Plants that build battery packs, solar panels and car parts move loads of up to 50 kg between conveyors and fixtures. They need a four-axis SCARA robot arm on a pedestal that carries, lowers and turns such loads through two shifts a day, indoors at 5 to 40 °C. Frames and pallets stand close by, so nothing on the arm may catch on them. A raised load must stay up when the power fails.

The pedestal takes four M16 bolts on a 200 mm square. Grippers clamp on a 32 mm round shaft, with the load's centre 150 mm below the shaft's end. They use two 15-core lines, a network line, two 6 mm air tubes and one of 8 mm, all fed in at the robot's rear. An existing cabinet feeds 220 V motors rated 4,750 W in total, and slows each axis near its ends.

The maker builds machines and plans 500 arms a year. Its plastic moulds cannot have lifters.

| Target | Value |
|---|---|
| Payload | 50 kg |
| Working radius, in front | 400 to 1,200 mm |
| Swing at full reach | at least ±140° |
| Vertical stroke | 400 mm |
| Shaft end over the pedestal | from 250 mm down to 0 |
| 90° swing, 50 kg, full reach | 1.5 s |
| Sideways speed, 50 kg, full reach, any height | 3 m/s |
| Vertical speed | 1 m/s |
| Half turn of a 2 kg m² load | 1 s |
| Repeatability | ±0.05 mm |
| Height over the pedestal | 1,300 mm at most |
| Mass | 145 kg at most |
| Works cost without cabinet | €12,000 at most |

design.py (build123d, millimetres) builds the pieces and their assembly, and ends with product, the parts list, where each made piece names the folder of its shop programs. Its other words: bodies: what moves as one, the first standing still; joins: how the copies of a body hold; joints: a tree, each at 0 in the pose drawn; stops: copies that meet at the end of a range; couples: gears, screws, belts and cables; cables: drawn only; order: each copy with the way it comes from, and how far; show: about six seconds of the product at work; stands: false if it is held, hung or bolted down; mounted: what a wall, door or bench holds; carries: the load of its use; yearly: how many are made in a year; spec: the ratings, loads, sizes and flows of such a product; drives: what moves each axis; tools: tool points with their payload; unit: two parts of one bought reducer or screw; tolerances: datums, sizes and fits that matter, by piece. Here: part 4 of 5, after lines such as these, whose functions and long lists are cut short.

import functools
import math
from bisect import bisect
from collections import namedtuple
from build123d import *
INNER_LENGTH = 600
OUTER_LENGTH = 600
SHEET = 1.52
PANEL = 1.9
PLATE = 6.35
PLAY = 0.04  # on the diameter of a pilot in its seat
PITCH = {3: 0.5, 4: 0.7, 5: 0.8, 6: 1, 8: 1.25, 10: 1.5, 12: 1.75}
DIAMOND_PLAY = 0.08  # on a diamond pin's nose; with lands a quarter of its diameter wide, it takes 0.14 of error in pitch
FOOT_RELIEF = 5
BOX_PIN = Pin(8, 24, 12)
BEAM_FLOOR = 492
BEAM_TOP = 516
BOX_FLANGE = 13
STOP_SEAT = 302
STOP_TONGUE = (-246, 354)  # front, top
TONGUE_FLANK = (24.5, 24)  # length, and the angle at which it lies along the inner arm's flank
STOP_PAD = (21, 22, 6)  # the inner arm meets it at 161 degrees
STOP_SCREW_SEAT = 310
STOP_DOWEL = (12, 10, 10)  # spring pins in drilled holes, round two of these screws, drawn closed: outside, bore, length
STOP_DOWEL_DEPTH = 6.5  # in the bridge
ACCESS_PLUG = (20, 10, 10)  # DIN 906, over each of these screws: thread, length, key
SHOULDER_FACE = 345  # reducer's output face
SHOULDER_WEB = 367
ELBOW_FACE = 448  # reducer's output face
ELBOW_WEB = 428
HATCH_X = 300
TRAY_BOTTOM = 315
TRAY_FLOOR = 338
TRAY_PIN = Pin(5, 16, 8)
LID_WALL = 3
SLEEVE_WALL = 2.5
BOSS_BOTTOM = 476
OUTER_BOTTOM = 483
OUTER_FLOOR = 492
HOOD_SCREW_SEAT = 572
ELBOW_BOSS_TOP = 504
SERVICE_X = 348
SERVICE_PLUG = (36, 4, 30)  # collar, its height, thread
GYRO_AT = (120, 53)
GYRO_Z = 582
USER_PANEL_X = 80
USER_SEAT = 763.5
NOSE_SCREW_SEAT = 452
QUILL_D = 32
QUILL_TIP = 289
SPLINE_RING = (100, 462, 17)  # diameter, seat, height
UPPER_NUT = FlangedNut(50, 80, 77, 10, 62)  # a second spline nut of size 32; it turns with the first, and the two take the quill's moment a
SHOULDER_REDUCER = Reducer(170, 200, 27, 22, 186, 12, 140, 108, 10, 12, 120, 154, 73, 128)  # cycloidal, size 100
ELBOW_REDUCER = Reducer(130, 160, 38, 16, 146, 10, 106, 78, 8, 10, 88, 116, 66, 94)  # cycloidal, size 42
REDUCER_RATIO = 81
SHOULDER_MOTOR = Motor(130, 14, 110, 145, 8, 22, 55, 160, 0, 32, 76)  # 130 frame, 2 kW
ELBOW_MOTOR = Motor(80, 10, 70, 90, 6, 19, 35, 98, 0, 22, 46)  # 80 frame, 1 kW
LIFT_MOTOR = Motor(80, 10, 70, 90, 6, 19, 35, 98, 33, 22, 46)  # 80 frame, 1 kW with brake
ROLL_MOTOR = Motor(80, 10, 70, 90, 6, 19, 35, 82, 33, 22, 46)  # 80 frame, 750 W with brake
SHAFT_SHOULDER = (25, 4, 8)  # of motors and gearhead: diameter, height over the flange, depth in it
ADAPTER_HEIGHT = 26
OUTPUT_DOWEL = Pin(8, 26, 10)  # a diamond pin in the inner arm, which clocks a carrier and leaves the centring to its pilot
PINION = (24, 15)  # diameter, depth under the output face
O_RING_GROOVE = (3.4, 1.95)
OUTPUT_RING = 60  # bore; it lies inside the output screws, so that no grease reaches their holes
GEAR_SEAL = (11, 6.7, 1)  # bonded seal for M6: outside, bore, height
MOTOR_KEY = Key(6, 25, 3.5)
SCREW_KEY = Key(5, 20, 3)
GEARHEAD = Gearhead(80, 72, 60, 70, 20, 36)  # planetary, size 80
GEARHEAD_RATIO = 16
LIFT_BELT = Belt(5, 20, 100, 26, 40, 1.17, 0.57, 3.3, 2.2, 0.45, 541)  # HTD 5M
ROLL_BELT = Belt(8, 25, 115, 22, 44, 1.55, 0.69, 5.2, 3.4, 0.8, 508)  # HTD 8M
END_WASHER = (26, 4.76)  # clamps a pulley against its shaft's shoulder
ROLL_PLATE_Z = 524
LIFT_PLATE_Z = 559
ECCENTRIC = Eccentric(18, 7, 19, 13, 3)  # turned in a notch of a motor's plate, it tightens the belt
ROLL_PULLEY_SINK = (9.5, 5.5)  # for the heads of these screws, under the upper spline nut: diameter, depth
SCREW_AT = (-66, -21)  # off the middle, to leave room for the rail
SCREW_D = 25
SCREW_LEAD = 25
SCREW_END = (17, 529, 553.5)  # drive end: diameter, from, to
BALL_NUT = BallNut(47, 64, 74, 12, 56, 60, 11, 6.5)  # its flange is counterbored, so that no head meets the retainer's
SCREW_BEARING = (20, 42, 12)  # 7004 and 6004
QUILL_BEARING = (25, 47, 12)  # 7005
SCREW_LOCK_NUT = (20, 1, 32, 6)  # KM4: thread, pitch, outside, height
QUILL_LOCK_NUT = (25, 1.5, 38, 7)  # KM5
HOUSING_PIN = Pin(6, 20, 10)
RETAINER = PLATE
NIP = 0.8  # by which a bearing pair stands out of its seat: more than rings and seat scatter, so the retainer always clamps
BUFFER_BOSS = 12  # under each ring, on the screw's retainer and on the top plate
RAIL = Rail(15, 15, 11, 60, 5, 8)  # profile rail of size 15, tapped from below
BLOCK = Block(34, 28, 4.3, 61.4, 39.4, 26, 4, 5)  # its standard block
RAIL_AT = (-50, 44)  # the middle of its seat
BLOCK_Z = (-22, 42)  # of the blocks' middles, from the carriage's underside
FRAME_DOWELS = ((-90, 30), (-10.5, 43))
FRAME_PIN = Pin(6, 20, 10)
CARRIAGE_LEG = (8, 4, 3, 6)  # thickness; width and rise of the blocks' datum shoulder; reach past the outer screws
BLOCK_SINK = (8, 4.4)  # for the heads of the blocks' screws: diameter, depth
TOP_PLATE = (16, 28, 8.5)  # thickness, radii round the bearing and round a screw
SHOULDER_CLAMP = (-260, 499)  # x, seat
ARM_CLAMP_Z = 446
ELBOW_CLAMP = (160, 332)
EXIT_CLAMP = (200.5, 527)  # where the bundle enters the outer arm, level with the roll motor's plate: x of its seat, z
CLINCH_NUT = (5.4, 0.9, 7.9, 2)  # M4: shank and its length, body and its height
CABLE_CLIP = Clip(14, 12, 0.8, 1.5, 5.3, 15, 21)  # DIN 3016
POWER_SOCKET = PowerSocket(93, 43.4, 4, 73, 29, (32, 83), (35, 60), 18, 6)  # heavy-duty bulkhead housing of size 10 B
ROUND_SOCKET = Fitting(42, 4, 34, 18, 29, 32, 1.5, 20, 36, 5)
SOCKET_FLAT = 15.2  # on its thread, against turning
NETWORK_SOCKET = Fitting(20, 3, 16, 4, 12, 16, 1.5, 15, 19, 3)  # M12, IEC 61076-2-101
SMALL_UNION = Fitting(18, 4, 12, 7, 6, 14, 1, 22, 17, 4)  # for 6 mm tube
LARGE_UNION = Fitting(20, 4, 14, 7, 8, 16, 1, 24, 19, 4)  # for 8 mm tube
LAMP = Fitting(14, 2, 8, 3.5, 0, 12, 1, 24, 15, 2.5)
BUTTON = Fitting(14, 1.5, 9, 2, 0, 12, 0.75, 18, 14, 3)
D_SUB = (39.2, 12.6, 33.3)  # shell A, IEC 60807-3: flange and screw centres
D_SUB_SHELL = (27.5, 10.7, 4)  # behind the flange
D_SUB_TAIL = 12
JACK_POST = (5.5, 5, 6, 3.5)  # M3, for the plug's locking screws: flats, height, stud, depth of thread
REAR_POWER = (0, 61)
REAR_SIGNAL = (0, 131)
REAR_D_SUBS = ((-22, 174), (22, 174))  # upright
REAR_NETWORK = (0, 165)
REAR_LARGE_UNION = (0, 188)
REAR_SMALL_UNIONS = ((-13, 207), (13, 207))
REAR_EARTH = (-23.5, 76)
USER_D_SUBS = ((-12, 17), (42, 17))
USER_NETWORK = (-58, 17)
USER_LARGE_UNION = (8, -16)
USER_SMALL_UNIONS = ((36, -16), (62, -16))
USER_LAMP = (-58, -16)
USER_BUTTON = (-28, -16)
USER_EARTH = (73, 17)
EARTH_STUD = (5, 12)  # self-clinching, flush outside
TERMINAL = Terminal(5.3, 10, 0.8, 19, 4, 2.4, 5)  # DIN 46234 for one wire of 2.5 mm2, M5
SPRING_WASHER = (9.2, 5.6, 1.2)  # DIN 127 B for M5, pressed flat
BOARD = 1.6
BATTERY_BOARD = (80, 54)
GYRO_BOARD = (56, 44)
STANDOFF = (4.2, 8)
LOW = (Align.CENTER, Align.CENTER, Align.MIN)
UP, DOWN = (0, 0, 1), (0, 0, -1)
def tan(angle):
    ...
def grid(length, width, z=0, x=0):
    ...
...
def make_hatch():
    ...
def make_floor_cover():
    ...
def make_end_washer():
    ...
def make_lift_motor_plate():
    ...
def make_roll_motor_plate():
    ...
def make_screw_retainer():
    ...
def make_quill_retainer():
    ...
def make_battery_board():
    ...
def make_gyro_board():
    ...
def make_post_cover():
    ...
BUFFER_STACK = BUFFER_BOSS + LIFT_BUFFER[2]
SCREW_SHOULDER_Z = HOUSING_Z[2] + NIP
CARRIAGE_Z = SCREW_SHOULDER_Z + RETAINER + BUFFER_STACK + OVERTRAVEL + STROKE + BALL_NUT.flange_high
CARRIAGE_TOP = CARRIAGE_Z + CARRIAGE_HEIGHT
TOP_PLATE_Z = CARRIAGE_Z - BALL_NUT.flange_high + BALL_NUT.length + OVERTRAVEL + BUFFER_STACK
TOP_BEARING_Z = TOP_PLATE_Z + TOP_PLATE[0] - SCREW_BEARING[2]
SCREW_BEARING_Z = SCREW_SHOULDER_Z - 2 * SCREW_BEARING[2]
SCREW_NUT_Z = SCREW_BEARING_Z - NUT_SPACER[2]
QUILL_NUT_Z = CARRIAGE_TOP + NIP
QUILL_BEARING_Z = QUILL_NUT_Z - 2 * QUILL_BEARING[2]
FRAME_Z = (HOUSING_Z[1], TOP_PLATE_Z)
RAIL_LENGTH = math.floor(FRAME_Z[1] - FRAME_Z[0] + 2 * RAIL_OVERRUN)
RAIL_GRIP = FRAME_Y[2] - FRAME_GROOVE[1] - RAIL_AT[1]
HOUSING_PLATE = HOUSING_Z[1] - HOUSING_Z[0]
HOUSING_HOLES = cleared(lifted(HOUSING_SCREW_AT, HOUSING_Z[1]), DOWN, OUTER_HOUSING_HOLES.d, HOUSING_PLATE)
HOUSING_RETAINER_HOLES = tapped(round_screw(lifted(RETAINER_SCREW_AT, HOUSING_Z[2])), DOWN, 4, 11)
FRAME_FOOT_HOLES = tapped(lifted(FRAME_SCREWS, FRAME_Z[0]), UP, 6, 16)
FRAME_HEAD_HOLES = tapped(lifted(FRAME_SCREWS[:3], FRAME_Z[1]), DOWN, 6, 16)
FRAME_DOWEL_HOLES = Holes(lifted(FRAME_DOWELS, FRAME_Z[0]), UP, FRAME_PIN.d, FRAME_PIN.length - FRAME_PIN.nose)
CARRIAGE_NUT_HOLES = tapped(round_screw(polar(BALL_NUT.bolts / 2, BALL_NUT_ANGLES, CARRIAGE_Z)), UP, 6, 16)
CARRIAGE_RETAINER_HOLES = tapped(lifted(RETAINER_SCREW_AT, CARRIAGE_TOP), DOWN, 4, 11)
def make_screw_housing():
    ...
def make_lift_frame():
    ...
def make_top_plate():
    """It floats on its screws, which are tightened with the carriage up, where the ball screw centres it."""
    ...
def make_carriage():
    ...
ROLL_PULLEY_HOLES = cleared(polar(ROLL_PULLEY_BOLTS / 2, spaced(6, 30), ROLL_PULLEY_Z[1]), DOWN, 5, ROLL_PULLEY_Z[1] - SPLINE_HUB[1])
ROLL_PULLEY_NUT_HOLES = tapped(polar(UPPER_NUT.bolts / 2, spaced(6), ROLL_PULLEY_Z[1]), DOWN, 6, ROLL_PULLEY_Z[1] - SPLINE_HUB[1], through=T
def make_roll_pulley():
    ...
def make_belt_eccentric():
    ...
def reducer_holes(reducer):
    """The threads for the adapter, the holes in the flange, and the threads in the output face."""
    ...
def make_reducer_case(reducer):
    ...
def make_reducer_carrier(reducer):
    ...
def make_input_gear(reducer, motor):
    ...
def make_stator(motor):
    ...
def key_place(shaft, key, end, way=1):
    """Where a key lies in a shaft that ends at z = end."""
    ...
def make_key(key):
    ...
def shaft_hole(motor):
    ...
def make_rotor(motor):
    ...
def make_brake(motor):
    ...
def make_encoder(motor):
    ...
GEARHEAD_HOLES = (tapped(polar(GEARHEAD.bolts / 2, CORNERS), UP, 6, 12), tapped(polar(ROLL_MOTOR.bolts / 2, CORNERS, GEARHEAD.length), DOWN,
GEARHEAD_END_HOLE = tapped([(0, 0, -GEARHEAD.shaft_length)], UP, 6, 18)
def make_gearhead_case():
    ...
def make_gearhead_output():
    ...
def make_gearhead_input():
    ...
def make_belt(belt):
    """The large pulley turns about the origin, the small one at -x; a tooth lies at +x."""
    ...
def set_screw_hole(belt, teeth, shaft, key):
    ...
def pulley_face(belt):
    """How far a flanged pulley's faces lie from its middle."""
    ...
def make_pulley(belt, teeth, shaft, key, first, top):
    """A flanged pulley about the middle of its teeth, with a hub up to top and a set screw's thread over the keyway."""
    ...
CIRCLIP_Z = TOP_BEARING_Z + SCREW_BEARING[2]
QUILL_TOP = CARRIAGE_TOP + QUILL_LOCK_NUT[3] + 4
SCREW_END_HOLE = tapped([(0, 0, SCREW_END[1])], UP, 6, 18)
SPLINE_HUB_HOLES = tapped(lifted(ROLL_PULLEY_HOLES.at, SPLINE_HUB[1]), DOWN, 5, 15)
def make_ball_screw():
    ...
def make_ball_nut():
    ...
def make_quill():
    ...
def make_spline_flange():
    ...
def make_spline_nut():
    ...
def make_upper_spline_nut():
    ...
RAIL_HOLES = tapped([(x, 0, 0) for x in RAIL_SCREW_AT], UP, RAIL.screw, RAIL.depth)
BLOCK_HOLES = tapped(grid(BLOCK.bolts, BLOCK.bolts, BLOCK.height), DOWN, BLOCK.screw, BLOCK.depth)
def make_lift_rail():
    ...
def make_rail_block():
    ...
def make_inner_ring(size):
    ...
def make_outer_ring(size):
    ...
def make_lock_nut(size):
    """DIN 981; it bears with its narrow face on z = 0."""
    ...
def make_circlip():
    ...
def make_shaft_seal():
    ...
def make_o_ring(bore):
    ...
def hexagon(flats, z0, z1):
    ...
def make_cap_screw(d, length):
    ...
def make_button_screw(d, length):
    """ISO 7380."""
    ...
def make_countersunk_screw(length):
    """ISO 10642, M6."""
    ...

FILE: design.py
def make_socket_plug(d, length, key, collar=0, height=0):
    """A set screw or a screw plug; its thread points down from z = 0."""
    head = [(0, height), (collar / 2 - 0.5, height), (collar / 2, height - 0.5), (collar / 2, 0)] if collar else [(0, 0)]
    with BuildPart() as plug:
        add(turned([*head, (d / 2, 0), (d / 2, 0.6 - length), (d / 2 - 0.6, -length), (0, -length)]))
        add(hexagon(key, height - 0.45 * (length + height), height), mode=Mode.SUBTRACT)
    return plug.part


@functools.cache
def make_dowel(d, length):
    with BuildPart() as pin:
        Cylinder(d / 2, length, align=LOW)
        chamfer(pin.edges().filter_by(GeomType.CIRCLE), d / 10)
    return pin.part


def make_diamond_pin(pin):
    """Its nose stands on z = 0 and is relieved to two lands, which face along x."""
    d, land = pin.d, pin.d / 4
    lands = [(-d / 2, land / 2), (-d / 2, -land / 2), (0, -0.4 * d), (d / 2, -land / 2), (d / 2, land / 2), (0, 0.4 * d)]
    with BuildPart() as part:
        add(make_dowel(d + PLAY / 2, pin.length))
        add(disc(2 * d, 0, pin.nose + 0.5) - (prism(lands, 0, pin.length) & disc(d - DIAMOND_PLAY, 0, pin.length)), mode=Mode.SUBTRACT)
    return part.part


def make_clinch_nut():
    shank_d, shank_length, body, height = CLINCH_NUT
    with BuildPart() as nut:
        add([disc(shank_d, -shank_length, 0), disc(body, 0, height)])
        add(disc(4, -shank_length, height), mode=Mode.SUBTRACT)
    return nut.part


CLIP_R = CABLE_CLIP.d / 2 + CABLE_CLIP.liner + CABLE_CLIP.band


def make_cable_clip():
    """Its legs lie on z = 0 and point along +x; the cables run along y. Band and lining are drawn as one."""
    c = CABLE_CLIP
    with BuildPart() as clip:
        add(prism([(0, -c.width / 2), (c.end, -c.width / 2, 5), (c.end, c.width / 2, 5), (0, c.width / 2)], 0, 2 * c.band))
        with Locations(Location((0, 0, CLIP_R), (90, 0, 0))):
            Cylinder(CLIP_R, c.width)
            Cylinder(c.d / 2, c.width, mode=Mode.SUBTRACT)
        add(disc(c.hole, 0, 2 * c.band, c.reach), mode=Mode.SUBTRACT)
    return clip.part


def make_nut(thread, flats, height):
    with BuildPart() as nut:
        add(hexagon(flats, 0, height))
        Cylinder(thread / 2, height, align=LOW, mode=Mode.SUBTRACT)
    return nut.part


def make_insert(thread, length):
    with BuildPart() as insert:
        add(disc(thread + 1, -length, 0))
        add(disc(thread, -length, 0), mode=Mode.SUBTRACT)
    return insert.part


def make_fitting(fitting, through=False):
    """A panel fitting; z = 0 is the panel's front."""
    with BuildPart() as body:
        add([disc(fitting.thread, -fitting.tail, 0), disc(fitting.flange, 0, fitting.flange_high), disc(fitting.front, 0, fitting.front_high)])
        if fitting.bore:
            add(disc(fitting.bore, -fitting.tail if through else fitting.front_high - 9, fitting.front_high), mode=Mode.SUBTRACT)
    return body.part


def make_signal_socket():
    with BuildPart() as socket:
        add(make_fitting(ROUND_SOCKET))
        add(prism(oblong(-ROUND_SOCKET.thread, ROUND_SOCKET.thread, SOCKET_FLAT, ROUND_SOCKET.thread), -ROUND_SOCKET.tail, 0), mode=Mode.SUBTRACT)
    return socket.part


def make_power_socket():
    """Housing, insert and the locking lever at -x, as one; z = 0 is the panel's front. Its contacts are left out."""
    s = POWER_SOCKET
    with BuildPart() as socket:
        add([prism(centred(s.width, s.length, 5), 0, s.flange), prism(centred(s.width, s.body, 6), s.flange, s.height - 5)])
        add(prism(centred(s.width - 4, s.body - 4, 4), s.height - 5, s.height))
        add(prism(centred(s.width - 7, s.body - 7, 3), s.height - 12, s.height), mode=Mode.SUBTRACT)
        add(prism(centred(s.cutout[0] - 1, s.cutout[1] - 3, 1), -s.tail, s.height - 2))
        add(prism(oblong(-s.width / 2 - s.lever, -s.width / 2, 8 - s.body / 2, s.body / 2 - 8), 2 * s.flange, s.height))
        add(rooms(cleared(grid(*s.screws), UP, 4, s.flange)), mode=Mode.SUBTRACT)
    return socket.part


def make_jam_nut(fitting):
    return make_nut(fitting.thread, fitting.flats, fitting.nut)


def make_jack_post():
    flats, height, stud, depth = JACK_POST
    undercut = 1.5 * PITCH[3]
    with BuildPart() as post:
        add(disc(1.18 * flats, 0, height))
        chamfer(post.edges().filter_by(GeomType.CIRCLE), 0.08 * flats)
        add(Rot(0, 0, 30) * hexagon(flats, 0, height), mode=Mode.INTERSECT)
        add([disc(3 - 1.3 * PITCH[3], -undercut, 0), disc(3, -stud, -undercut)])
        add(disc(3, height - depth, height), mode=Mode.SUBTRACT)
        chamfer(post.edges().group_by(Axis.Z)[0], 0.6 * PITCH[3])
    return post.part


def make_stud():
    d, length = EARTH_STUD
    with BuildPart() as stud:
        Cylinder(d / 2, length, align=LOW)
        chamfer(stud.edges().sort_by(Axis.Z)[-1], 0.12 * d)
    return stud.part


def make_terminal():
    """Its palm lies on z = 0, and its wire leaves along +x."""
    t, end = TERMINAL, TERMINAL.length - TERMINAL.palm / 2
    with BuildPart() as terminal:
        add([disc(t.palm, 0, t.thickness), prism(oblong(0, end - t.barrel + 1, -t.tube / 2 + 0.5, t.tube / 2 - 0.5), 0, t.thickness)])
        with BuildSketch(Plane.YZ.offset(end)):
            with Locations((0, t.tube / 2 + 0.05)):
                Circle(t.tube / 2)
                Circle(t.bore / 2, mode=Mode.SUBTRACT)
        extrude(amount=-t.barrel)
        add(disc(t.hole, 0, t.thickness), mode=Mode.SUBTRACT)
    return terminal.part


def make_d_sub():
    (length, width, centres), (shell, high, deep) = D_SUB, D_SUB_SHELL
    wide, narrow = shell / 2 + 0.5, shell / 2 + 0.5 - high * tan(10)
    with BuildPart() as socket:
        add(prism(centred(length, width, 1), 0, 1))
        add(prism([(-11.6, -4, 2.5), (11.6, -4, 2.5), (13, 4, 2.5), (-13, 4, 2.5)], 1, 6.5))
        add(prism([(-narrow, -high / 2, 2.6), (narrow, -high / 2, 2.6), (wide, high / 2, 2.6), (-wide, high / 2, 2.6)], -deep, 0))
        add(prism(centred(22, 6, 1), -D_SUB_TAIL, 0))
        with GridLocations(centres, 0, 2, 1):
            Cylinder(1.6, 3, mode=Mode.SUBTRACT)
    return socket.part


# Where things stand

HOME = Location()
FLIP = Rot(180, 0, 0)
ELBOW = Pos(INNER_LENGTH, 0, 0)
QUILL = Pos(INNER_LENGTH + OUTER_LENGTH, 0, 0)
SCREW = QUILL * Pos(*SCREW_AT)
SHOULDER_DRIVE = Pos(0, 0, SHOULDER_FACE - SHOULDER_REDUCER.length) * Rot(0, 0, 180)
ELBOW_DRIVE = ELBOW * Pos(0, 0, ELBOW_FACE + ELBOW_REDUCER.length) * FLIP
SHOULDER_FLANGE = SHOULDER_DRIVE * Pos(0, 0, -ADAPTER_HEIGHT)
ELBOW_FLANGE = ELBOW_DRIVE * Pos(0, 0, -ADAPTER_HEIGHT)
LIFT_PLATE = ELBOW * Pos(LIFT_MOTOR_X, 0, LIFT_PLATE_Z)
ROLL_PLATE = ELBOW * Pos(ROLL_MOTOR_X, 0, ROLL_PLATE_Z)
ROLL_GEARHEAD = ROLL_PLATE * Pos(0, 0, PLATE)
LIFT_SHAFT = LIFT_PLATE * Pos(0, 0, PLATE) * FLIP
ROLL_SHAFT = ROLL_GEARHEAD * Pos(0, 0, GEARHEAD.length) * FLIP
LIFT_FLANGE = LIFT_SHAFT * Rot(0, 0, -90)
ROLL_FLANGE = ROLL_SHAFT * Rot(0, 0, 180)
REAR_PANEL = Plane(origin=(PANEL_SEAT, 0, 0), x_dir=(0, -1, 0), z_dir=(-1, 0, 0)).location
TOP_PANEL = ELBOW * Pos(USER_PANEL_X, 0, USER_SEAT)
HATCH = HATCH_PLANE.location * Pos(0, 0, -SHEET)
SLEEVES = [Pos(0, 0, BEAM_FLOOR - 1), ELBOW * Pos(0, 0, TRAY_FLOOR - 1) * FLIP]
CLAMPS = [
    Pos(SHOULDER_CLAMP[0], 0, SHOULDER_CLAMP[1]),
    Pos(HATCH_X, 0, ARM_CLAMP_Z) * FLIP,
    ELBOW * Pos(ELBOW_CLAMP[0], 0, ELBOW_CLAMP[1]) * FLIP,
    ELBOW * Pos(EXIT_CLAMP[0], 0, EXIT_CLAMP[1]) * Rot(0, 90, 0),
]
CLIP_SEATS = [ELBOW * Pos(holes.at[0]) for holes in OUTER_CLIP_HOLES]
CLIPS = [place * Rot(0, 0, math.copysign(90, place.position.Y)) * Pos(-CABLE_CLIP.reach, 0, 0) for place in CLIP_SEATS]
CLIP_WASHERS = [place * Pos(0, 0, 2 * CABLE_CLIP.band) for place in CLIP_SEATS]
RAIL_PLACE, *BLOCKS = [QUILL * Plane(origin=(*RAIL_AT, z), x_dir=UP, z_dir=(0, -1, 0)).location for z in (sum(FRAME_Z) / 2, *(CARRIAGE_Z + z for z in BLOCK_Z))]
LIFT_BUFFERS = [SCREW * Pos(0, 0, z) for z in (SCREW_SHOULDER_Z + RETAINER + BUFFER_BOSS, TOP_PLATE_Z - BUFFER_STACK)]
PAD_AT = FLANK_START + FLANK_WAY * (TONGUE_FLANK[0] / 2) + Vector(0, 0, STOP_TONGUE[1] - STOP_PAD[1] / 2 - 1)
PAD_WAYS = [(FLANK_WAY.Y, -side * FLANK_WAY.X, 0) for side in (-1, 1)]
STOP_PADS = [Plane(origin=(PAD_AT.X, side * PAD_AT.Y, PAD_AT.Z), x_dir=(FLANK_WAY.X, side * FLANK_WAY.Y, 0), z_dir=way).location for side, way in zip((-1, 1), PAD_WAYS)]
ELBOW_BUFFERS = [ELBOW * plane.location for plane in BUFFER_SEATS]
DRIVES = ((SHOULDER_DRIVE, SHOULDER_REDUCER), (ELBOW_DRIVE, ELBOW_REDUCER))
GEAR_SEALS = [place * Pos(0, 0, reducer.length - PINION[1]) for place, reducer in DRIVES]
RING_Z = O_RING_GROOVE[1] / 2
WASHERS = {5: (10, 5.3, 1), 6: (12, 6.4, 1.6), 8: (15, 8.4, 1.6), 10: (20, 10.5, 2)}  # ISO 7089, and for M8 the narrower ISO 7092
POST_WASHER = (18, 10.5, 1.6)  # ISO 7092
PLUG_SINK = 2
SET_SCREW = 5

Pulley = namedtuple("Pulley", "place belt teeth shaft key first top")
LIFT_HUB, ROLL_HUB = [plate + PLATE - SHAFT_SHOULDER[1] - belt.z for plate, belt in ((LIFT_PLATE_Z, LIFT_BELT), (ROLL_PLATE_Z, ROLL_BELT))]
MOTOR_PULLEY = Pulley(ELBOW * Pos(LIFT_MOTOR_X, 0, LIFT_BELT.z), LIFT_BELT, LIFT_BELT.small, LIFT_MOTOR.shaft, MOTOR_KEY, LIFT_SKEW, LIFT_HUB)
SCREW_PULLEY = Pulley(SCREW * Pos(0, 0, LIFT_BELT.z), LIFT_BELT, LIFT_BELT.large, SCREW_END[0], SCREW_KEY, LIFT_SKEW, pulley_face(LIFT_BELT))
GEARHEAD_PULLEY = Pulley(ELBOW * Pos(ROLL_MOTOR_X, 0, ROLL_BELT.z), ROLL_BELT, ROLL_BELT.small, GEARHEAD.shaft, MOTOR_KEY, 180 / ROLL_BELT.small, ROLL_HUB)
PULLEYS = (MOTOR_PULLEY, SCREW_PULLEY, GEARHEAD_PULLEY)
SET_SCREWS = [p.place * facing((p.shaft / 2 - p.key.depth + p.key.width + SET_SCREW, 0, 0), (1, 0, 0)) for p in PULLEYS]
END_WASHERS = [p.place * Pos(0, 0, -pulley_face(p.belt)) * FLIP for p in PULLEYS]
ECCENTRICS = [ELBOW * Pos(x, y - ECCENTRIC.throw, z) for x, y, z in OUTER_ECCENTRIC_HOLES.at]
MOTOR_KEYS = [place * key_place(motor.shaft, MOTOR_KEY, motor.shaft_length) for place, motor in ((SHOULDER_FLANGE, SHOULDER_MOTOR), (ELBOW_FLANGE, ELBOW_MOTOR), (LIFT_SHAFT, LIFT_MOTOR), (ROLL_SHAFT, ROLL_MOTOR))]
MOTOR_KEYS.append(ROLL_GEARHEAD * key_place(GEARHEAD.shaft, MOTOR_KEY, -GEARHEAD.shaft_length, -1))


def heads(place, holes, grip=0.0):
    """Where the screws stand that go through grip into these holes."""
    way = Vector(holes.way)
    return [place * facing(Vector(point) - way * grip, -way) for point in holes.at]


def over_washers(places, d):
    return [place * Pos(0, 0, WASHERS[d][2]) for place in places]


def clocking(place, holes, pin, other):
    """Where a diamond pin stands in the last of these holes, with its lands square to the line to the other pin or pilot."""
    point, way = Vector(holes.at[-1]), Vector(holes.way)
    return place * Plane(origin=point - way * pin.nose, x_dir=way.cross(Vector(other) - point), z_dir=way).location


def on_panels(rear, top, z=PANEL):
    return [REAR_PANEL * Pos(*point, z) for point in rear] + [TOP_PANEL * Pos(*point, z) for point in top]


def nuts_behind(places, fitting):
    return [place * Pos(0, 0, -PANEL - fitting.nut) for place in places]


POWER_PLACE, SIGNAL_PLACE = on_panels([REAR_POWER, REAR_SIGNAL], [])
D_SUBS = [place * Rot(0, 0, 90) for place in on_panels(REAR_D_SUBS, [])] + on_panels([], USER_D_SUBS)
NETWORK_SOCKETS = on_panels([REAR_NETWORK], [USER_NETWORK])
LARGE_UNIONS = on_panels([REAR_LARGE_UNION], [USER_LARGE_UNION])
SMALL_UNIONS = on_panels(REAR_SMALL_UNIONS, USER_SMALL_UNIONS)
LAMP_PLACE, BUTTON_PLACE = on_panels([], [USER_LAMP, USER_BUTTON])
JACK_POSTS = [place * Pos(side * D_SUB[2] / 2, 0, 1) for place in D_SUBS for side in (-1, 1)]
EARTH_POINTS = [  # one for each end of each wire: rear panel, user panel, four in the rear box, inner arm, two in the outer arm
    REAR_PANEL * Pos(*REAR_EARTH) * FLIP * Rot(0, 0, -90),
    TOP_PANEL * Pos(*USER_EARTH) * FLIP * Rot(0, 0, 90),
    *(Plane(origin=point, x_dir=(0, point[1], 0), z_dir=(-1, 0, 0)).location for point in BRIDGE_EARTH_HOLES.at),
    Pos(*ARM_EARTH_HOLE.at[0]) * FLIP,
    *(ELBOW * Pos(*point) for point in OUTER_EARTH_HOLES.at),
]
EARTH_STACK = Pos(0, 0, TERMINAL.thickness + SPRING_WASHER[2])
STANDOFFS = [HATCH * Pos(x, y) for x, y, _ in board_holes(BATTERY_BOARD)]
BATTERY_PLACE = HATCH * Pos(0, 0, STANDOFF[1])
GYRO_PLACE = ELBOW * Pos(*GYRO_AT, GYRO_Z)
PLATE_WASHERS = heads(ELBOW, OUTER_LIFT_HOLES, PLATE) + heads(ELBOW, OUTER_ROLL_HOLES, PLATE)
SHOULDER_WASHERS = heads(SHOULDER_DRIVE, reducer_holes(SHOULDER_REDUCER)[2], SHOULDER_WEB - SHOULDER_FACE)
ELBOW_OUTPUT_WASHERS = heads(ELBOW_DRIVE, reducer_holes(ELBOW_REDUCER)[2], ELBOW_FACE - ELBOW_WEB)
ELBOW_CASE_WASHERS = heads(ELBOW_DRIVE, reducer_holes(ELBOW_REDUCER)[1], ELBOW_BOSS_TOP - BOSS_BOTTOM)
POST_WASHERS = heads(ELBOW, TRAY_POST_HOLES, POST_PAD_TOP - OUTER_BOTTOM)
GREASE_PLUGS = heads(HOME, ARM_PLUG_HOLES, -PLUG_SINK) + [head for place, reducer in DRIVES for head in heads(place, outlet_holes(reducer)[0], -PLUG_SINK / 2)]
ACCESS_PLUGS = heads(HOME, BRIDGE_ACCESS_HOLES) + heads(HOME, BASE_ACCESS_HOLE, -PLUG_SINK) + heads(ELBOW, OUTER_ACCESS_HOLE, -PLUG_SINK)
NECK_INSERTS = [place for holes in NECK_HOLES for place in heads(ELBOW, holes)]

Screws = namedtuple("Screws", "d length places")
CAP_SCREWS = {
    "Shoulder adapter screw": Screws(6, 35, heads(SHOULDER_DRIVE, reducer_holes(SHOULDER_REDUCER)[0], ADAPTER_HEIGHT)),
    "Shoulder motor screw": Screws(8, 30, heads(SHOULDER_DRIVE, adapter_holes(SHOULDER_REDUCER, SHOULDER_MOTOR)[1], SHOULDER_MOTOR.flange)),
    "Shoulder gear screw": Screws(6, 45, [GEAR_SEALS[0] * Pos(0, 0, GEAR_SEAL[2])]),
    "Shoulder case screw": Screws(8, 35, heads(HOME, BASE_CASE_HOLES, SHOULDER_REDUCER.flange_high)),
    "Shoulder output screw": Screws(10, 40, over_washers(SHOULDER_WASHERS, 10)),
    "Elbow adapter screw": Screws(6, 35, heads(ELBOW_DRIVE, reducer_holes(ELBOW_REDUCER)[0], ADAPTER_HEIGHT)),
    "Elbow motor screw": Screws(6, 20, heads(ELBOW_DRIVE, adapter_holes(ELBOW_REDUCER, ELBOW_MOTOR)[1], ELBOW_MOTOR.flange)),
    "Elbow gear screw": Screws(6, 55, [GEAR_SEALS[1] * Pos(0, 0, GEAR_SEAL[2])]),
    "Elbow case screw": Screws(8, 45, over_washers(ELBOW_CASE_WASHERS, 8)),
    "Elbow output screw": Screws(8, 35, over_washers(ELBOW_OUTPUT_WASHERS, 8)),
    "Rear box screw": Screws(8, 25, heads(HOME, BASE_BOX_HOLES, BOX_FLANGE)),
    "Stop post screw": Screws(8, 30, heads(HOME, BRIDGE_STOP_HOLES, STOP_SCREW_SEAT - STOP_SEAT)),
    "Shoulder lid screw": Screws(4, 10, heads(HOME, BRIDGE_LID_HOLES, LID_WALL)),
    "Elbow lid screw": Screws(4, 10, heads(ELBOW, TRAY_LID_HOLES, LID_WALL)),
    "Elbow bridge screw": Screws(10, 40, [place * Pos(0, 0, POST_WASHER[2]) for place in POST_WASHERS]),
    "Nose screw": Screws(6, 40, heads(ELBOW, OUTER_NOSE_HOLES, OUTER_BOTTOM - NOSE_SCREW_SEAT)),
    "Spline screw": Screws(6, 30, heads(QUILL, NOSE_SPLINE_HOLES, SPLINE_RING[2])),

    "Roll pulley screw": Screws(5, 20, heads(QUILL, ROLL_PULLEY_HOLES, -ROLL_PULLEY_SINK[1])),
    "Upper nut screw": Screws(6, 20, heads(QUILL, ROLL_PULLEY_NUT_HOLES, UPPER_NUT.flange_high)),
    "Roll motor screw": Screws(6, 20, heads(ROLL_GEARHEAD, GEARHEAD_HOLES[1], ROLL_MOTOR.flange)),
    "Lift motor screw": Screws(6, 16, heads(LIFT_PLATE, LIFT_PLATE_FLAT.drilled[0], LIFT_MOTOR.flange)),
    "Motor plate screw": Screws(6, 20, over_washers(PLATE_WASHERS, 6)),
    "Eccentric screw": Screws(6, 25, heads(ELBOW, OUTER_ECCENTRIC_HOLES, ECCENTRIC.height)),
    "Housing screw": Screws(8, 35, heads(QUILL, HOUSING_HOLES)),
    "Retainer screw": Screws(4, 16, heads(QUILL, HOUSING_RETAINER_HOLES, RETAINER + NIP) + heads(QUILL, CARRIAGE_RETAINER_HOLES, RETAINER + NIP)),
    "Frame screw": Screws(6, 30, heads(QUILL, FRAME_FOOT_HOLES, HOUSING_PLATE) + heads(QUILL, FRAME_HEAD_HOLES, TOP_PLATE[0])),
    "Block screw": Screws(BLOCK.screw, 8, [head for place in BLOCKS for head in heads(place, BLOCK_HOLES, CARRIAGE_LEG[0] - BLOCK_SINK[1])]),
    "Ball nut screw": Screws(6, 20, heads(QUILL, CARRIAGE_NUT_HOLES, BALL_NUT.flange_high - BALL_NUT.sink_depth)),
    "Hood screw": Screws(5, 40, [ELBOW * Pos(*point, HOOD_SCREW_SEAT) * FLIP for point, _ in HOOD_SCREWS]),
    "Hatch screw": Screws(4, 8, heads(HOME, ARM_HATCH_HOLES, SHEET)),
    "Board screw": Screws(3, 6, [place * Pos(*point) for place, size in ((BATTERY_PLACE, BATTERY_BOARD), (GYRO_PLACE, GYRO_BOARD)) for point in board_holes(size, BOARD)]),
    "Earth screw": Screws(5, 10, [place * EARTH_STACK for place in EARTH_POINTS[2:]]),
}
BUTTON_SCREWS = {
    "Sleeve screw": Screws(4, 10, heads(HOME, BRIDGE_SLEEVE_HOLES, SLEEVE_WALL) + heads(ELBOW, TRAY_SLEEVE_HOLES, SLEEVE_WALL)),
    "Cable clamp screw": Screws(4, 8, [place * Pos(x, y, SHEET) for place in CLAMPS for x, y, _ in CLAMP_HOLES.at]),
    "Bracket screw": Screws(4, 10, heads(ELBOW, OUTER_BRACKET_HOLES, PANEL)),
    "Clip screw": Screws(5, 12, over_washers(CLIP_WASHERS, 5)),
    "Rail screw": Screws(RAIL.screw, 10, heads(RAIL_PLACE, RAIL_HOLES, RAIL_GRIP)),
    "Power socket screw": Screws(4, 12, on_panels(POWER_SCREW_AT, [], PANEL + POWER_SOCKET.flange)),
    "Rear panel screw": Screws(4, 8, heads(HOME, BRIDGE_PANEL_HOLES, PANEL)),
    "Post cover screw": Screws(4, 8, heads(HOME, BRIDGE_POST_HOLES, SHEET) + heads(HOME, BRIDGE_KNEE_HOLES, SHEET)),
    "Floor cover screw": Screws(4, 10, heads(HOME, BASE_COVER_HOLES, SHEET)),
    "Tower screw": Screws(4, 8, [place for holes in TOWER_HOLES for place in heads(QUILL, holes)]),
    "User panel screw": Screws(4, 8, [ELBOW * Pos(x, y, z + PANEL) for x, y, z in USER_SCREW_AT]),
}
SUNK_SCREWS = {
    "Gearhead screw": Screws(6, 16, heads(ROLL_GEARHEAD, GEARHEAD_HOLES[0], PLATE)),
    "Pulley end screw": Screws(6, 20, [place * Pos(0, 0, END_WASHER[1]) for place in END_WASHERS]),
}
DOWELS = {  # the round pin of each pair
    name: Screws(pin.d, pin.length, heads(place, holes, -holes.depth)[:1])
    for name, pin, place, holes in (("Rear box dowel", BOX_PIN, HOME, BASE_DOWEL_HOLES), ("Elbow bridge dowel", TRAY_PIN, ELBOW, TRAY_DOWEL_HOLES), ("Frame dowel", FRAME_PIN, QUILL, FRAME_DOWEL_HOLES))
}
DIAMOND_PINS = {  # the second pin of each pair, or the only one beside a pilot
    "Output dowel": (OUTPUT_DOWEL, [clocking(HOME, holes, OUTPUT_DOWEL, (holes.at[0][0], 0, 0)) for holes in ARM_DOWEL_HOLES]),
    "Rear box diamond pin": (BOX_PIN, [clocking(HOME, BASE_DOWEL_HOLES, BOX_PIN, BASE_DOWEL_HOLES.at[0])]),
    "Elbow bridge diamond pin": (TRAY_PIN, [clocking(ELBOW, TRAY_DOWEL_HOLES, TRAY_PIN, TRAY_DOWEL_HOLES.at[0])]),
    "Frame diamond pin": (FRAME_PIN, [clocking(QUILL, FRAME_DOWEL_HOLES, FRAME_PIN, FRAME_DOWELS[0])]),
    # The lift's pilot is the quill: the housing is screwed down with the carriage at the foot of its stroke
    "Housing dowel": (HOUSING_PIN, [clocking(ELBOW, OUTER_HOUSING_DOWEL, HOUSING_PIN, (OUTER_LENGTH, 0))]),
}


def cap_screws(name):
    d, length, places = CAP_SCREWS[name]
    return [(place, make_cap_screw(d, length)) for place in places]


def button_screws(name):
    d, length, places = BUTTON_SCREWS[name]
    return [(place, make_button_screw(d, length)) for place in places]


def sunk_screws(name):
    return [(place, make_countersunk_screw(SUNK_SCREWS[name].length)) for place in SUNK_SCREWS[name].places]


def dowels(name):
    d, length, places = DOWELS[name]
    return [(place, make_dowel(d, length)) for place in places]


def diamond_pins(name):
    pin, places = DIAMOND_PINS[name]
    part = make_diamond_pin(pin)
    return [(place, part) for place in places]


if __name__ == "__main__":
    sleeve, clamp, clip, lug, pad, block = make_cable_sleeve(), make_cable_clamp(), make_cable_clip(), make_hood_lug(), make_stop_pad(), make_rail_block()
    elbow_buffer, lift_buffer, seal, key = make_elbow_buffer(), make_lift_buffer(), make_shaft_seal(), make_key(MOTOR_KEY)
    output_ring, gear_seal, access_plug = make_o_ring(OUTPUT_RING), make_ring(*GEAR_SEAL), make_socket_plug(*ACCESS_PLUG)
    stud, terminal, spring_washer, earth_nut = make_stud(), make_terminal(), make_ring(*SPRING_WASHER), make_nut(5, 8, 4.7)
    jack_post, jack_nut = make_jack_post(), make_nut(3, 5.5, 2.4)
    screw_inner, screw_outer = make_inner_ring(SCREW_BEARING), make_outer_ring(SCREW_BEARING)
    quill_inner, quill_outer = make_inner_ring(QUILL_BEARING), make_outer_ring(QUILL_BEARING)
    grease_plug, set_screw, washers = make_socket_plug(12, 10, 6), make_socket_plug(5, SET_SCREW, 2.5), {d: make_ring(*size) for d, size in WASHERS.items()}
    hood_insert, panel_insert, neck_insert, standoff = make_insert(5, 8), make_insert(4, 6), make_insert(4, 4), make_ring(STANDOFF[0], 3, STANDOFF[1])
    d_sub, power_nut, clinch_nut = make_d_sub(), make_nut(4, 7, 3.2), make_clinch_nut()
    network_socket, network_nut = make_fitting(NETWORK_SOCKET), make_jam_nut(NETWORK_SOCKET)
    large_union, large_nut = make_fitting(LARGE_UNION, True), make_jam_nut(LARGE_UNION)
    small_union, small_nut = make_fitting(SMALL_UNION, True), make_jam_nut(SMALL_UNION)
    end_washer, eccentric, stop_dowel, post_washer = make_end_washer(), make_belt_eccentric(), make_ring(*STOP_DOWEL), make_ring(*POST_WASHER)
    assembly = Compound(children=[
        HOME * make_base(),  # Base-1
        Pos(0, 0, FOOT_RELIEF - SHEET) * make_floor_cover(),  # Floor cover-1
        HOME * make_shoulder_bridge(),  # Shoulder bridge-1
        Pos(0, 0, BEAM_TOP) * make_shoulder_lid(),  # Shoulder lid-1
        HOME * make_post_cover(),  # Post cover-1
        REAR_PANEL * make_rear_panel(),  # Rear panel-1
        HOME * make_stop_post(),  # Stop post-1
        *[place * pad for place in STOP_PADS],  # Stop pad
        *[place * stop_dowel for place in heads(HOME, BRIDGE_STOP_DOWELS, -STOP_DOWEL_DEPTH)],  # Stop dowel
        *[place * access_plug for place in ACCESS_PLUGS],  # Access plug
        *[place * sleeve for place in SLEEVES],  # Cable sleeve
        *[place * clamp for place in CLAMPS],  # Cable clamp
        ELBOW * make_harness_bracket(),  # Harness bracket-1
        *[place * FLIP * clinch_nut for place in heads(ELBOW, BRACKET_NUT_HOLES, -PANEL)],  # Bracket nut
        *[place * clip for place in CLIPS],  # Cable clip
        SHOULDER_DRIVE * make_shoulder_adapter(),  # Shoulder adapter-1
        SHOULDER_DRIVE * make_reducer_case(SHOULDER_REDUCER),  # Shoulder reducer case-1
        SHOULDER_DRIVE * make_reducer_carrier(SHOULDER_REDUCER),  # Shoulder reducer carrier-1
        SHOULDER_DRIVE * make_input_gear(SHOULDER_REDUCER, SHOULDER_MOTOR),  # Shoulder input gear-1
        SHOULDER_DRIVE * Pos(0, 0, RING_Z) * make_o_ring(SHOULDER_REDUCER.ring),  # Shoulder O-ring-1
        *[place * Pos(0, 0, reducer.length - RING_Z) * output_ring for place, reducer in DRIVES],  # Output O-ring
        *[place * gear_seal for place in GEAR_SEALS],  # Gear screw seal
        *[place * Pos(0, 0, SEAL_FLOOR) * seal for place in (SHOULDER_DRIVE, ELBOW_DRIVE)],  # Shaft seal
        SHOULDER_FLANGE * make_stator(SHOULDER_MOTOR),  # Shoulder stator-1
        SHOULDER_FLANGE * make_rotor(SHOULDER_MOTOR),  # Shoulder rotor-1
        SHOULDER_FLANGE * make_encoder(SHOULDER_MOTOR),  # Shoulder encoder-1
        *[place * key for place in MOTOR_KEYS],  # Shaft key
        HOME * make_inner_arm(),  # Inner arm-1
        *[place * grease_plug for place in GREASE_PLUGS],  # Grease plug
        HATCH * make_hatch(),  # Hatch-1
        *[place * standoff for place in STANDOFFS],  # Standoff
        BATTERY_PLACE * make_battery_board(),  # Battery board-1
        ELBOW_DRIVE * make_elbow_adapter(),  # Elbow adapter-1
        ELBOW_DRIVE * make_reducer_case(ELBOW_REDUCER),  # Elbow reducer case-1
        ELBOW_DRIVE * make_reducer_carrier(ELBOW_REDUCER),  # Elbow reducer carrier-1
        ELBOW_DRIVE * make_input_gear(ELBOW_REDUCER, ELBOW_MOTOR),  # Elbow input gear-1
        ELBOW_DRIVE * Pos(0, 0, RING_Z) * make_o_ring(ELBOW_REDUCER.ring),  # Elbow O-ring-1
        ELBOW_FLANGE * make_stator(ELBOW_MOTOR),  # Elbow stator-1
        ELBOW_FLANGE * make_rotor(ELBOW_MOTOR),  # Elbow rotor-1
        ELBOW_FLANGE * make_encoder(ELBOW_MOTOR),  # Elbow encoder-1
        ELBOW * make_outer_arm(),  # Outer arm-1
        ELBOW * make_elbow_bridge(),  # Elbow bridge-1
        *[place * elbow_buffer for place in ELBOW_BUFFERS],  # Elbow buffer
        ELBOW * Pos(0, 0, TRAY_BOTTOM) * FLIP * make_elbow_lid(),  # Elbow lid-1
        ELBOW * Pos(SERVICE_X, 0, OUTER_BOTTOM) * FLIP * make_socket_plug(SERVICE_PLUG[2], OUTER_FLOOR - OUTER_BOTTOM, 12, *SERVICE_PLUG[:2]),  # Service plug-1
        GYRO_PLACE * make_gyro_board(),  # Gyro board-1
        ELBOW * make_hood(),  # Hood-1
        QUILL * make_tower_cover(),  # Tower cover-1
        *[ELBOW * place * lug for place in HOOD_LUGS],  # Hood lug
        *[ELBOW * place * FLIP * hood_insert for place in HOOD_LUGS],  # Hood insert
        *[place * neck_insert for place in NECK_INSERTS],  # Neck insert
        *[ELBOW * Pos(*point) * panel_insert for point in USER_SCREW_AT],  # Panel insert
        TOP_PANEL * make_user_panel(),  # User panel-1
        QUILL * make_nose_housing(),  # Nose housing-1
        QUILL * make_spline_flange(),  # Spline flange-1
        QUILL * make_spline_nut(),  # Spline nut-1
        QUILL * make_upper_spline_nut(),  # Upper spline nut-1
        QUILL * make_quill(),  # Quill-1
        QUILL * make_roll_pulley(),  # Roll pulley-1
        QUILL * Pos(0, 0, ROLL_BELT.z) * make_belt(ROLL_BELT),  # Roll belt-1
        ROLL_PLATE * make_roll_motor_plate(),  # Roll motor plate-1
        ROLL_GEARHEAD * make_gearhead_case(),  # Gearhead case-1
        ROLL_GEARHEAD * make_gearhead_output(),  # Gearhead output-1
        ROLL_GEARHEAD * make_gearhead_input(),  # Gearhead input-1
        GEARHEAD_PULLEY.place * make_pulley(*GEARHEAD_PULLEY[1:]),  # Gearhead pulley-1
        ROLL_FLANGE * make_stator(ROLL_MOTOR),  # Roll stator-1
        ROLL_SHAFT * make_rotor(ROLL_MOTOR),  # Roll rotor-1
        ROLL_FLANGE * make_brake(ROLL_MOTOR),  # Roll brake-1
        ROLL_FLANGE * make_encoder(ROLL_MOTOR),  # Roll encoder-1
        LIFT_PLATE * make_lift_motor_plate(),  # Lift motor plate-1
        LIFT_FLANGE * make_stator(LIFT_MOTOR),  # Lift stator-1
        LIFT_SHAFT * make_rotor(LIFT_MOTOR),  # Lift rotor-1
        LIFT_FLANGE * make_brake(LIFT_MOTOR),  # Lift brake-1
        LIFT_FLANGE * make_encoder(LIFT_MOTOR),  # Lift encoder-1
        MOTOR_PULLEY.place * make_pulley(*MOTOR_PULLEY[1:]),  # Motor pulley-1
        SCREW_PULLEY.place * make_pulley(*SCREW_PULLEY[1:]),  # Screw pulley-1
        *[place * set_screw for place in SET_SCREWS],  # Set screw
        *[place * end_washer for place in END_WASHERS],  # End washer
        *[place * eccentric for place in ECCENTRICS],  # Belt eccentric
        SCREW * Pos(0, 0, LIFT_BELT.z) * Rot(0, 0, LIFT_SKEW) * make_belt(LIFT_BELT),  # Lift belt-1
        QUILL * make_screw_housing(),  # Screw housing-1
        *[SCREW * Pos(0, 0, SCREW_BEARING_Z + k * SCREW_BEARING[2]) * screw_inner for k in (0, 1)],  # Screw bearing inner
        *[SCREW * Pos(0, 0, SCREW_BEARING_Z + k * SCREW_BEARING[2]) * screw_outer for k in (0, 1)],  # Screw bearing outer
        SCREW * Pos(0, 0, SCREW_SHOULDER_Z) * make_screw_retainer(),  # Screw retainer-1
        *[place * lift_buffer for place in LIFT_BUFFERS],  # Lift buffer
        SCREW * make_ball_screw(),  # Ball screw-1
        SCREW * make_ball_nut(),  # Ball nut-1
        SCREW * key_place(SCREW_END[0], SCREW_KEY, SCREW_END[1] - 2, -1) * make_key(SCREW_KEY),  # Screw key-1
        SCREW * Pos(0, 0, SCREW_NUT_Z) * make_nut_spacer(),  # Nut spacer-1
        SCREW * Pos(0, 0, SCREW_NUT_Z) * FLIP * make_lock_nut(SCREW_LOCK_NUT),  # Screw lock nut-1
        QUILL * make_lift_frame(),  # Lift frame-1
        RAIL_PLACE * make_lift_rail(),  # Lift rail-1
        *[place * block for place in BLOCKS],  # Rail block
        QUILL * make_top_plate(),  # Top plate-1
        SCREW * Pos(0, 0, TOP_BEARING_Z) * screw_inner,  # Top bearing inner-1
        SCREW * Pos(0, 0, TOP_BEARING_Z) * screw_outer,  # Top bearing outer-1
        SCREW * Pos(0, 0, CIRCLIP_Z) * make_circlip(),  # Circlip-1
        QUILL * make_carriage(),  # Carriage-1
        *[QUILL * Pos(0, 0, QUILL_BEARING_Z + k * QUILL_BEARING[2]) * quill_inner for k in (0, 1)],  # Quill bearing inner
        *[QUILL * Pos(0, 0, QUILL_BEARING_Z + k * QUILL_BEARING[2]) * quill_outer for k in (0, 1)],  # Quill bearing outer
        QUILL * Pos(0, 0, QUILL_NUT_Z) * make_quill_retainer(),  # Quill retainer-1
        QUILL * Pos(0, 0, QUILL_NUT_Z) * make_lock_nut(QUILL_LOCK_NUT),  # Quill lock nut-1

        POWER_PLACE * make_power_socket(),  # Power socket-1
        *[place * FLIP * power_nut for place in on_panels(POWER_SCREW_AT, [], 0)],  # Power socket nut
        SIGNAL_PLACE * make_signal_socket(),  # Signal socket-1
        nuts_behind([SIGNAL_PLACE], ROUND_SOCKET)[0] * make_jam_nut(ROUND_SOCKET),  # Socket nut-1
        *[place * d_sub for place in D_SUBS],  # D-sub socket
        *[place * jack_post for place in JACK_POSTS],  # Jack post
        *[place * Pos(0, 0, -1 - PANEL) * FLIP * Rot(0, 0, 30) * jack_nut for place in JACK_POSTS],  # Jack post nut
        *[place * network_socket for place in NETWORK_SOCKETS],  # Network socket
        *[place * network_nut for place in nuts_behind(NETWORK_SOCKETS, NETWORK_SOCKET)],  # Network nut
        *[place * large_union for place in LARGE_UNIONS],  # Large air union
        *[place * large_nut for place in nuts_behind(LARGE_UNIONS, LARGE_UNION)],  # Large union nut
        *[place * small_union for place in SMALL_UNIONS],  # Small air union
        *[place * small_nut for place in nuts_behind(SMALL_UNIONS, SMALL_UNION)],  # Small union nut
        LAMP_PLACE * make_fitting(LAMP),  # Warning lamp-1
        nuts_behind([LAMP_PLACE], LAMP)[0] * make_jam_nut(LAMP),  # Lamp nut-1
        BUTTON_PLACE * make_fitting(BUTTON),  # Brake release button-1
        nuts_behind([BUTTON_PLACE], BUTTON)[0] * make_jam_nut(BUTTON),  # Button nut-1
        *[place * Pos(0, 0, -PANEL) * stud for place in EARTH_POINTS[:2]],  # Earth stud
        *[place * terminal for place in EARTH_POINTS],  # Earth terminal
        *[place * Pos(0, 0, TERMINAL.thickness) * spring_washer for place in EARTH_POINTS],  # Earth spring washer
        *[place * EARTH_STACK * earth_nut for place in EARTH_POINTS[:2]],  # Earth nut
        *[place * washers[6] for place in PLATE_WASHERS],  # Motor plate washer
        *[place * washers[10] for place in SHOULDER_WASHERS],  # Shoulder washer
        *[place * washers[8] for place in ELBOW_OUTPUT_WASHERS + ELBOW_CASE_WASHERS],  # Elbow washer
        *[place * post_washer for place in POST_WASHERS],  # Elbow bridge washer
        *[place * washers[5] for place in CLIP_WASHERS],  # Clip washer
        *[place * screw for place, screw in sunk_screws("Gearhead screw")],  # Gearhead screw
        *[place * screw for place, screw in sunk_screws("Pulley end screw")],  # Pulley end screw
        *[place * screw for place, screw in cap_screws("Shoulder adapter screw")],  # Shoulder adapter screw
        *[place * screw for place, screw in cap_screws("Shoulder motor screw")],  # Shoulder motor screw
        *[place * screw for place, screw in cap_screws("Shoulder gear screw")],  # Shoulder gear screw
        *[place * screw for place, screw in cap_screws("Shoulder case screw")],  # Shoulder case screw
        *[place * screw for place, screw in cap_screws("Shoulder output screw")],  # Shoulder output screw
        *[place * screw for place, screw in cap_screws("Elbow adapter screw")],  # Elbow adapter screw
        *[place * screw for place, screw in cap_screws("Elbow motor screw")],  # Elbow motor screw
        *[place * screw for place, screw in cap_screws("Elbow gear screw")],  # Elbow gear screw
        *[place * screw for place, screw in cap_screws("Elbow case screw")],  # Elbow case screw
        *[place * screw for place, screw in cap_screws("Elbow output screw")],  # Elbow output screw
        *[place * screw for place, screw in cap_screws("Rear box screw")],  # Rear box screw
        *[place * screw for place, screw in cap_screws("Stop post screw")],  # Stop post screw
        *[place * screw for place, screw in cap_screws("Shoulder lid screw")],  # Shoulder lid screw
        *[place * screw for place, screw in cap_screws("Elbow lid screw")],  # Elbow lid screw
        *[place * screw for place, screw in cap_screws("Elbow bridge screw")],  # Elbow bridge screw
        *[place * screw for place, screw in cap_screws("Nose screw")],  # Nose screw
        *[place * screw for place, screw in cap_screws("Spline screw")],  # Spline screw
        *[place * screw for place, screw in cap_screws("Roll pulley screw")],  # Roll pulley screw
        *[place * screw for place, screw in cap_screws("Upper nut screw")],  # Upper nut screw
        *[place * screw for place, screw in cap_screws("Roll motor screw")],  # Roll motor screw
        *[place * screw for place, screw in cap_screws("Lift motor screw")],  # Lift motor screw
        *[place * screw for place, screw in cap_screws("Motor plate screw")],  # Motor plate screw
        *[place * screw for place, screw in cap_screws("Eccentric screw")],  # Eccentric screw
        *[place * screw for place, screw in cap_screws("Housing screw")],  # Housing screw
        *[place * screw for place, screw in cap_screws("Retainer screw")],  # Retainer screw
        *[place * screw for place, screw in cap_screws("Frame screw")],  # Frame screw
        *[place * screw for place, screw in cap_screws("Block screw")],  # Block screw
        *[place * screw for place, screw in cap_screws("Ball nut screw")],  # Ball nut screw
        *[place * screw for place, screw in cap_screws("Hood screw")],  # Hood screw
        *[place * screw for place, screw in cap_screws("Hatch screw")],  # Hatch screw
        *[place * screw for place, screw in cap_screws("Board screw")],  # Board screw
        *[place * screw for place, screw in cap_screws("Earth screw")],  # Earth screw
        *[place * screw for place, screw in button_screws("Sleeve screw")],  # Sleeve screw
        *[place * screw for place, screw in button_screws("Cable clamp screw")],  # Cable clamp screw
        *[place * screw for place, screw in button_screws("Bracket screw")],  # Bracket screw
        *[place * screw for place, screw in button_screws("Clip screw")],  # Clip screw
        *[place * screw for place, screw in button_screws("Rail screw")],  # Rail screw
        *[place * screw for place, screw in button_screws("Power socket screw")],  # Power socket screw
        *[place * screw for place, screw in button_screws("Rear panel screw")],  # Rear panel screw
        *[place * screw for place, screw in button_screws("Post cover screw")],  # Post cover screw
        *[place * screw for place, screw in button_screws("Floor cover screw")],  # Floor cover screw
        *[place * screw for place, screw in button_screws("Tower screw")],  # Tower screw
        *[place * screw for place, screw in button_screws("User panel screw")],  # User panel screw
        *[place * pin for place, pin in dowels("Rear box dowel")],  # Rear box dowel
        *[place * pin for place, pin in dowels("Elbow bridge dowel")],  # Elbow bridge dowel
        *[place * pin for place, pin in dowels("Frame dowel")],  # Frame dowel
        *[place * pin for place, pin in diamond_pins("Output dowel")],  # Output dowel
        *[place * pin for place, pin in diamond_pins("Rear box diamond pin")],  # Rear box diamond pin
        *[place * pin for place, pin in diamond_pins("Elbow bridge diamond pin")],  # Elbow bridge diamond pin
        *[place * pin for place, pin in diamond_pins("Frame diamond pin")],  # Frame diamond pin
        *[place * pin for place, pin in diamond_pins("Housing dowel")],  # Housing dowel
    ])


# Pieces

def made(material, finish, **more):
    return {"material": material, "finish": finish, **more}


def bought(name, material, finish, grams, **more):
    return {"bought": name, "material": material, "finish": finish, "grams": grams, **more}


def female(*groups):
    return [{"male": False, "d": h.d, "pitch": h.step, "from": list(p), "to": list(Vector(p) + Vector(h.way) * h.depth)} for h in groups for p in h.at if h.thread]


def thread(male, d, pitch, z0, z1):
    return {"male": male, "d": d, "pitch": pitch, "from": [0, 0, z0], "to": [0, 0, z1]}


def reducer_pieces(joint, reducer, name, grams):
    adapter, flange, output = reducer_holes(reducer)
    return {
        f"{joint} reducer case": bought(name, "bearing steel", "blackened steel", grams[0], threads=female(adapter, flange)),
        f"{joint} reducer carrier": bought(name, "bearing steel", "bright steel", grams[1], threads=female(output)),
        f"{joint} input gear": bought(name, "bearing steel", "ground steel", grams[2]),
    }


def motor_pieces(joint, motor, name, grams):
    brake = {f"{joint} brake": bought(name, "steel C45", "dark grey paint", grams[3])} if motor.brake else {}
    return {
        f"{joint} stator": bought(name, "aluminium 6061-T6", "black paint", grams[0]),
        f"{joint} rotor": bought(name, "steel C45", "bright steel", grams[1], threads=female(shaft_hole(motor))),
        f"{joint} encoder": bought(name, "PA6-GF30", "red plastic", grams[2]),
        **brake,
    }


def bearing_pieces(name, label, grams):
    return {f"{name} bearing {ring}": bought(label, "bearing steel", "ground steel", round(grams * share)) for ring, share in (("inner", 0.3), ("outer", 0.7))}


def pulley_piece(pulley, grams):
    name = f"timing pulley HTD {pulley.belt.pitch}M, {pulley.teeth} teeth, {pulley.belt.width} mm belt, bore {pulley.shaft}, keyway"
    return bought(name, "steel C45", "blackened steel", grams, threads=female(set_screw_hole(*pulley[1:5])))


def belt_piece(belt, grams):
    return bought(f"timing belt HTD {belt.pitch}M, {belt.width} wide, endless, {belt.pitch * belt.teeth} long, {belt.teeth} teeth", "rubber", "black rubber", grams, flexible=True)


def fitting_piece(name, fitting, grams, finish="nickel"):
    return bought(name, "brass C360", finish, grams, threads=[thread(True, fitting.thread, fitting.pitch, 0, -fitting.tail)])


def jam_nut_piece(fitting, grams):
    return bought(f"hex lock nut M{fitting.thread}x{fitting.pitch}, {fitting.flats} across flats, {fitting.nut} high", "brass C360", "nickel", grams, threads=[thread(False, fitting.thread, fitting.pitch, 0, fitting.nut)])


def lock_nut_piece(name, size, grams):
    return bought(f"bearing lock nut {name} M{size[0]}x{size[1]}, DIN 981, self-locking", "steel C45", "bright steel", grams, threads=[thread(False, size[0], size[1], 0, size[3])])


def diamond_piece(pin):
    name = f"diamond locating pin {pin.d} x {pin.length}, hardened, shank r6, nose {pin.d - DIAMOND_PLAY:g} with lands of {pin.d / 4:g}"
    return bought(name, "steel C45", "ground steel", round(0.0053 * pin.d**2 * pin.length, 1))


WHITE, MOULDED = "white paint", "white plastic"
CASTING, BAR, STEEL, SHEET_STEEL, COVER = "aluminium A356", "aluminium 6061-T6", "mild steel S235", "steel DC01", "PC-ABS V0"
MADE = {
    "Base": made("cast iron", WHITE),
    "Shoulder bridge": made(CASTING, WHITE),
    "Inner arm": made(CASTING, WHITE),
    "Elbow bridge": made(CASTING, WHITE),
    "Outer arm": made(CASTING, WHITE),
    "Nose housing": made(CASTING, WHITE),
    "Hood": made(COVER, MOULDED),
    "Hood lug": made(COVER, MOULDED),
    "Tower cover": made(COVER, MOULDED),
    "Shoulder lid": made(COVER, MOULDED),
    "Elbow lid": made(COVER, MOULDED),
    "Cable sleeve": made("acetal (POM)", MOULDED),
    "Post cover": made(SHEET_STEEL, WHITE),
    "Rear panel": made(SHEET_STEEL, WHITE),
    "User panel": made(SHEET_STEEL, WHITE),
    "Hatch": made(SHEET_STEEL, WHITE),
    "Floor cover": made(SHEET_STEEL, WHITE),
    "Cable clamp": made(SHEET_STEEL, "zinc steel"),
    "Stop post": made("alloy steel 42CrMo4", WHITE),  # as sold, tempered to 30 HRC
    "Stop pad": made("rubber NBR", MOULDED),
    "Elbow buffer": made("rubber NBR", MOULDED),
    "Lift buffer": made("rubber NBR", "black rubber"),  # 80 Shore A
    "Shoulder adapter": made(BAR, "aluminium"),
    "Elbow adapter": made(BAR, "aluminium"),
    "Lift motor plate": made(STEEL, "blackened steel"),
    "Roll motor plate": made(STEEL, "blackened steel"),
    "Belt eccentric": made("free-cutting steel 11SMnPb30", "blackened steel"),
    "End washer": made(STEEL, "blackened steel"),
    "Screw retainer": made(STEEL, "blackened steel"),
    "Quill retainer": made(STEEL, "blackened steel"),
    "Screw housing": made(BAR, "aluminium"),
    "Lift frame": made(BAR, "aluminium"),
    "Top plate": made(BAR, "aluminium"),
    "Carriage": made(BAR, "aluminium"),
    "Roll pulley": made(BAR, "dark grey anodised aluminium"),
    "Battery board": made("FR4", "green"),
    "Gyro board": made("FR4", "green"),
    "Harness bracket": made(SHEET_STEEL, "zinc steel"),
    "Nut spacer": made("steel C45", "bright steel"),
}
BALL_SCREW_NAME = f"ball screw and nut {SCREW_D} x {SCREW_LEAD}, ground C5, thread {TOP_BEARING_Z - SCREW_SHOULDER_Z:.0f} long, 16.6 kN"
SPLINE_NAME = f"rotary ball spline {QUILL_D}, hollow shaft {QUILL_TOP - QUILL_TIP:.0f} long, nut for a moment of 290 N m, crossed-roller flange for 600 N m"
RAIL_NAME = f"profile rail {RAIL.width}, tapped from below, {RAIL_LENGTH} long, with two standard carriages, preloaded, 11.4 kN"
GEARHEAD_NAME = f"planetary gearbox size {GEARHEAD.body}, {GEARHEAD_RATIO}:1, 5 arcmin, 50 N m"
LOCKED = ", thread lock"
SCREW_NOTES = {
    # Thread lock would crack the plastics, and insulate an earth screw
    **dict.fromkeys(("Shoulder lid screw", "Elbow lid screw", "Sleeve screw", "User panel screw", "Hood screw", "Tower screw"), ", self-locking nylon patch"),
    "Earth screw": "",
    **dict.fromkeys(("Stop post screw", "Rear box screw", "Elbow bridge screw"), ", class 12.9" + LOCKED),  # they take a stop's blow
}
BOUGHT = {
    **reducer_pieces("Shoulder", SHOULDER_REDUCER, f"cycloidal reducer size 100, {REDUCER_RATIO}:1, 1000 N m, with main bearing and input gear", (5000, 7100, 380)),
    **reducer_pieces("Elbow", ELBOW_REDUCER, f"cycloidal reducer size 42, {REDUCER_RATIO}:1, 412 N m, with main bearing and input gear", (2700, 3500, 310)),
    **motor_pieces("Shoulder", SHOULDER_MOTOR, "AC servo motor 130 frame, 220 V 2 kW, 6.4 N m, 5000 rpm, with 23-bit absolute encoder", (6300, 3000, 400)),
    **motor_pieces("Elbow", ELBOW_MOTOR, "AC servo motor 80 frame, 220 V 1 kW, 3.2 N m, 5000 rpm, with 23-bit absolute encoder", (2000, 950, 150)),
    **motor_pieces("Lift", LIFT_MOTOR, "AC servo motor 80 frame, 220 V 1 kW, 3.2 N m, 5000 rpm, with 24 V 4 N m brake and 23-bit absolute encoder", (2000, 1050, 150, 700)),
    **motor_pieces("Roll", ROLL_MOTOR, "AC servo motor 80 frame, 220 V 750 W, 2.4 N m, 5000 rpm, with 24 V 2.5 N m brake and 23-bit absolute encoder", (1600, 850, 150, 700)),
    "Gearhead case": bought(GEARHEAD_NAME, "steel C45", "blackened steel", 1500, threads=female(*GEARHEAD_HOLES)),
    "Gearhead output": bought(GEARHEAD_NAME, "bearing steel", "ground steel", 450, threads=female(GEARHEAD_END_HOLE)),
    "Gearhead input": bought(GEARHEAD_NAME, "bearing steel", "ground steel", 230),
    "Ball screw": bought(BALL_SCREW_NAME, "bearing steel", "bright steel", 2030, threads=[thread(True, *SCREW_LOCK_NUT[:2], SCREW_END[2], SCREW_BEARING_Z + 2), *female(SCREW_END_HOLE)]),
    "Ball nut": bought(BALL_SCREW_NAME, "bearing steel", "grey steel", 660),
    "Quill": bought(SPLINE_NAME, "bearing steel", "ground steel", 3500, threads=[thread(True, *QUILL_LOCK_NUT[:2], CARRIAGE_TOP - 2, QUILL_TOP)]),
    "Spline nut": bought(SPLINE_NAME, "bearing steel", "grey steel", 1400, threads=female(SPLINE_HUB_HOLES)),
    "Spline flange": bought(SPLINE_NAME, "bearing steel", "grey steel", 490),
    "Upper spline nut": bought(f"flanged ball spline nut {QUILL_D}, {UPPER_NUT.body} x {UPPER_NUT.length}, matched to its shaft, 20.5 kN", "bearing steel", "grey steel", 880),
    "Lift rail": bought(RAIL_NAME, "bearing steel", "ground steel", 830, threads=female(RAIL_HOLES)),
    "Rail block": bought(RAIL_NAME, "bearing steel", "ground steel", 180, threads=female(BLOCK_HOLES)),
    **bearing_pieces("Screw", "angular contact bearing 7004, 20 x 42 x 12, sealed", 68),
    **bearing_pieces("Quill", "angular contact bearing 7005, 25 x 47 x 12, sealed", 79),
    "Top bearing inner": {"bought": "BEARING 6004"},
    "Top bearing outer": {"bought": "BEARING 6004"},
    "Screw lock nut": lock_nut_piece("KM4", SCREW_LOCK_NUT, 19),
    "Quill lock nut": lock_nut_piece("KM5", QUILL_LOCK_NUT, 29),
    "Circlip": bought("shaft circlip DIN 471 20 x 1.2, groove 19 x 1.3", "spring steel", "blackened spring steel", 1.3, flexible=True),
    "Motor pulley": pulley_piece(MOTOR_PULLEY, 180),
    "Screw pulley": pulley_piece(SCREW_PULLEY, 510),
    "Gearhead pulley": pulley_piece(GEARHEAD_PULLEY, 420),
    "Lift belt": belt_piece(LIFT_BELT, 34),
    "Roll belt": belt_piece(ROLL_BELT, 125),
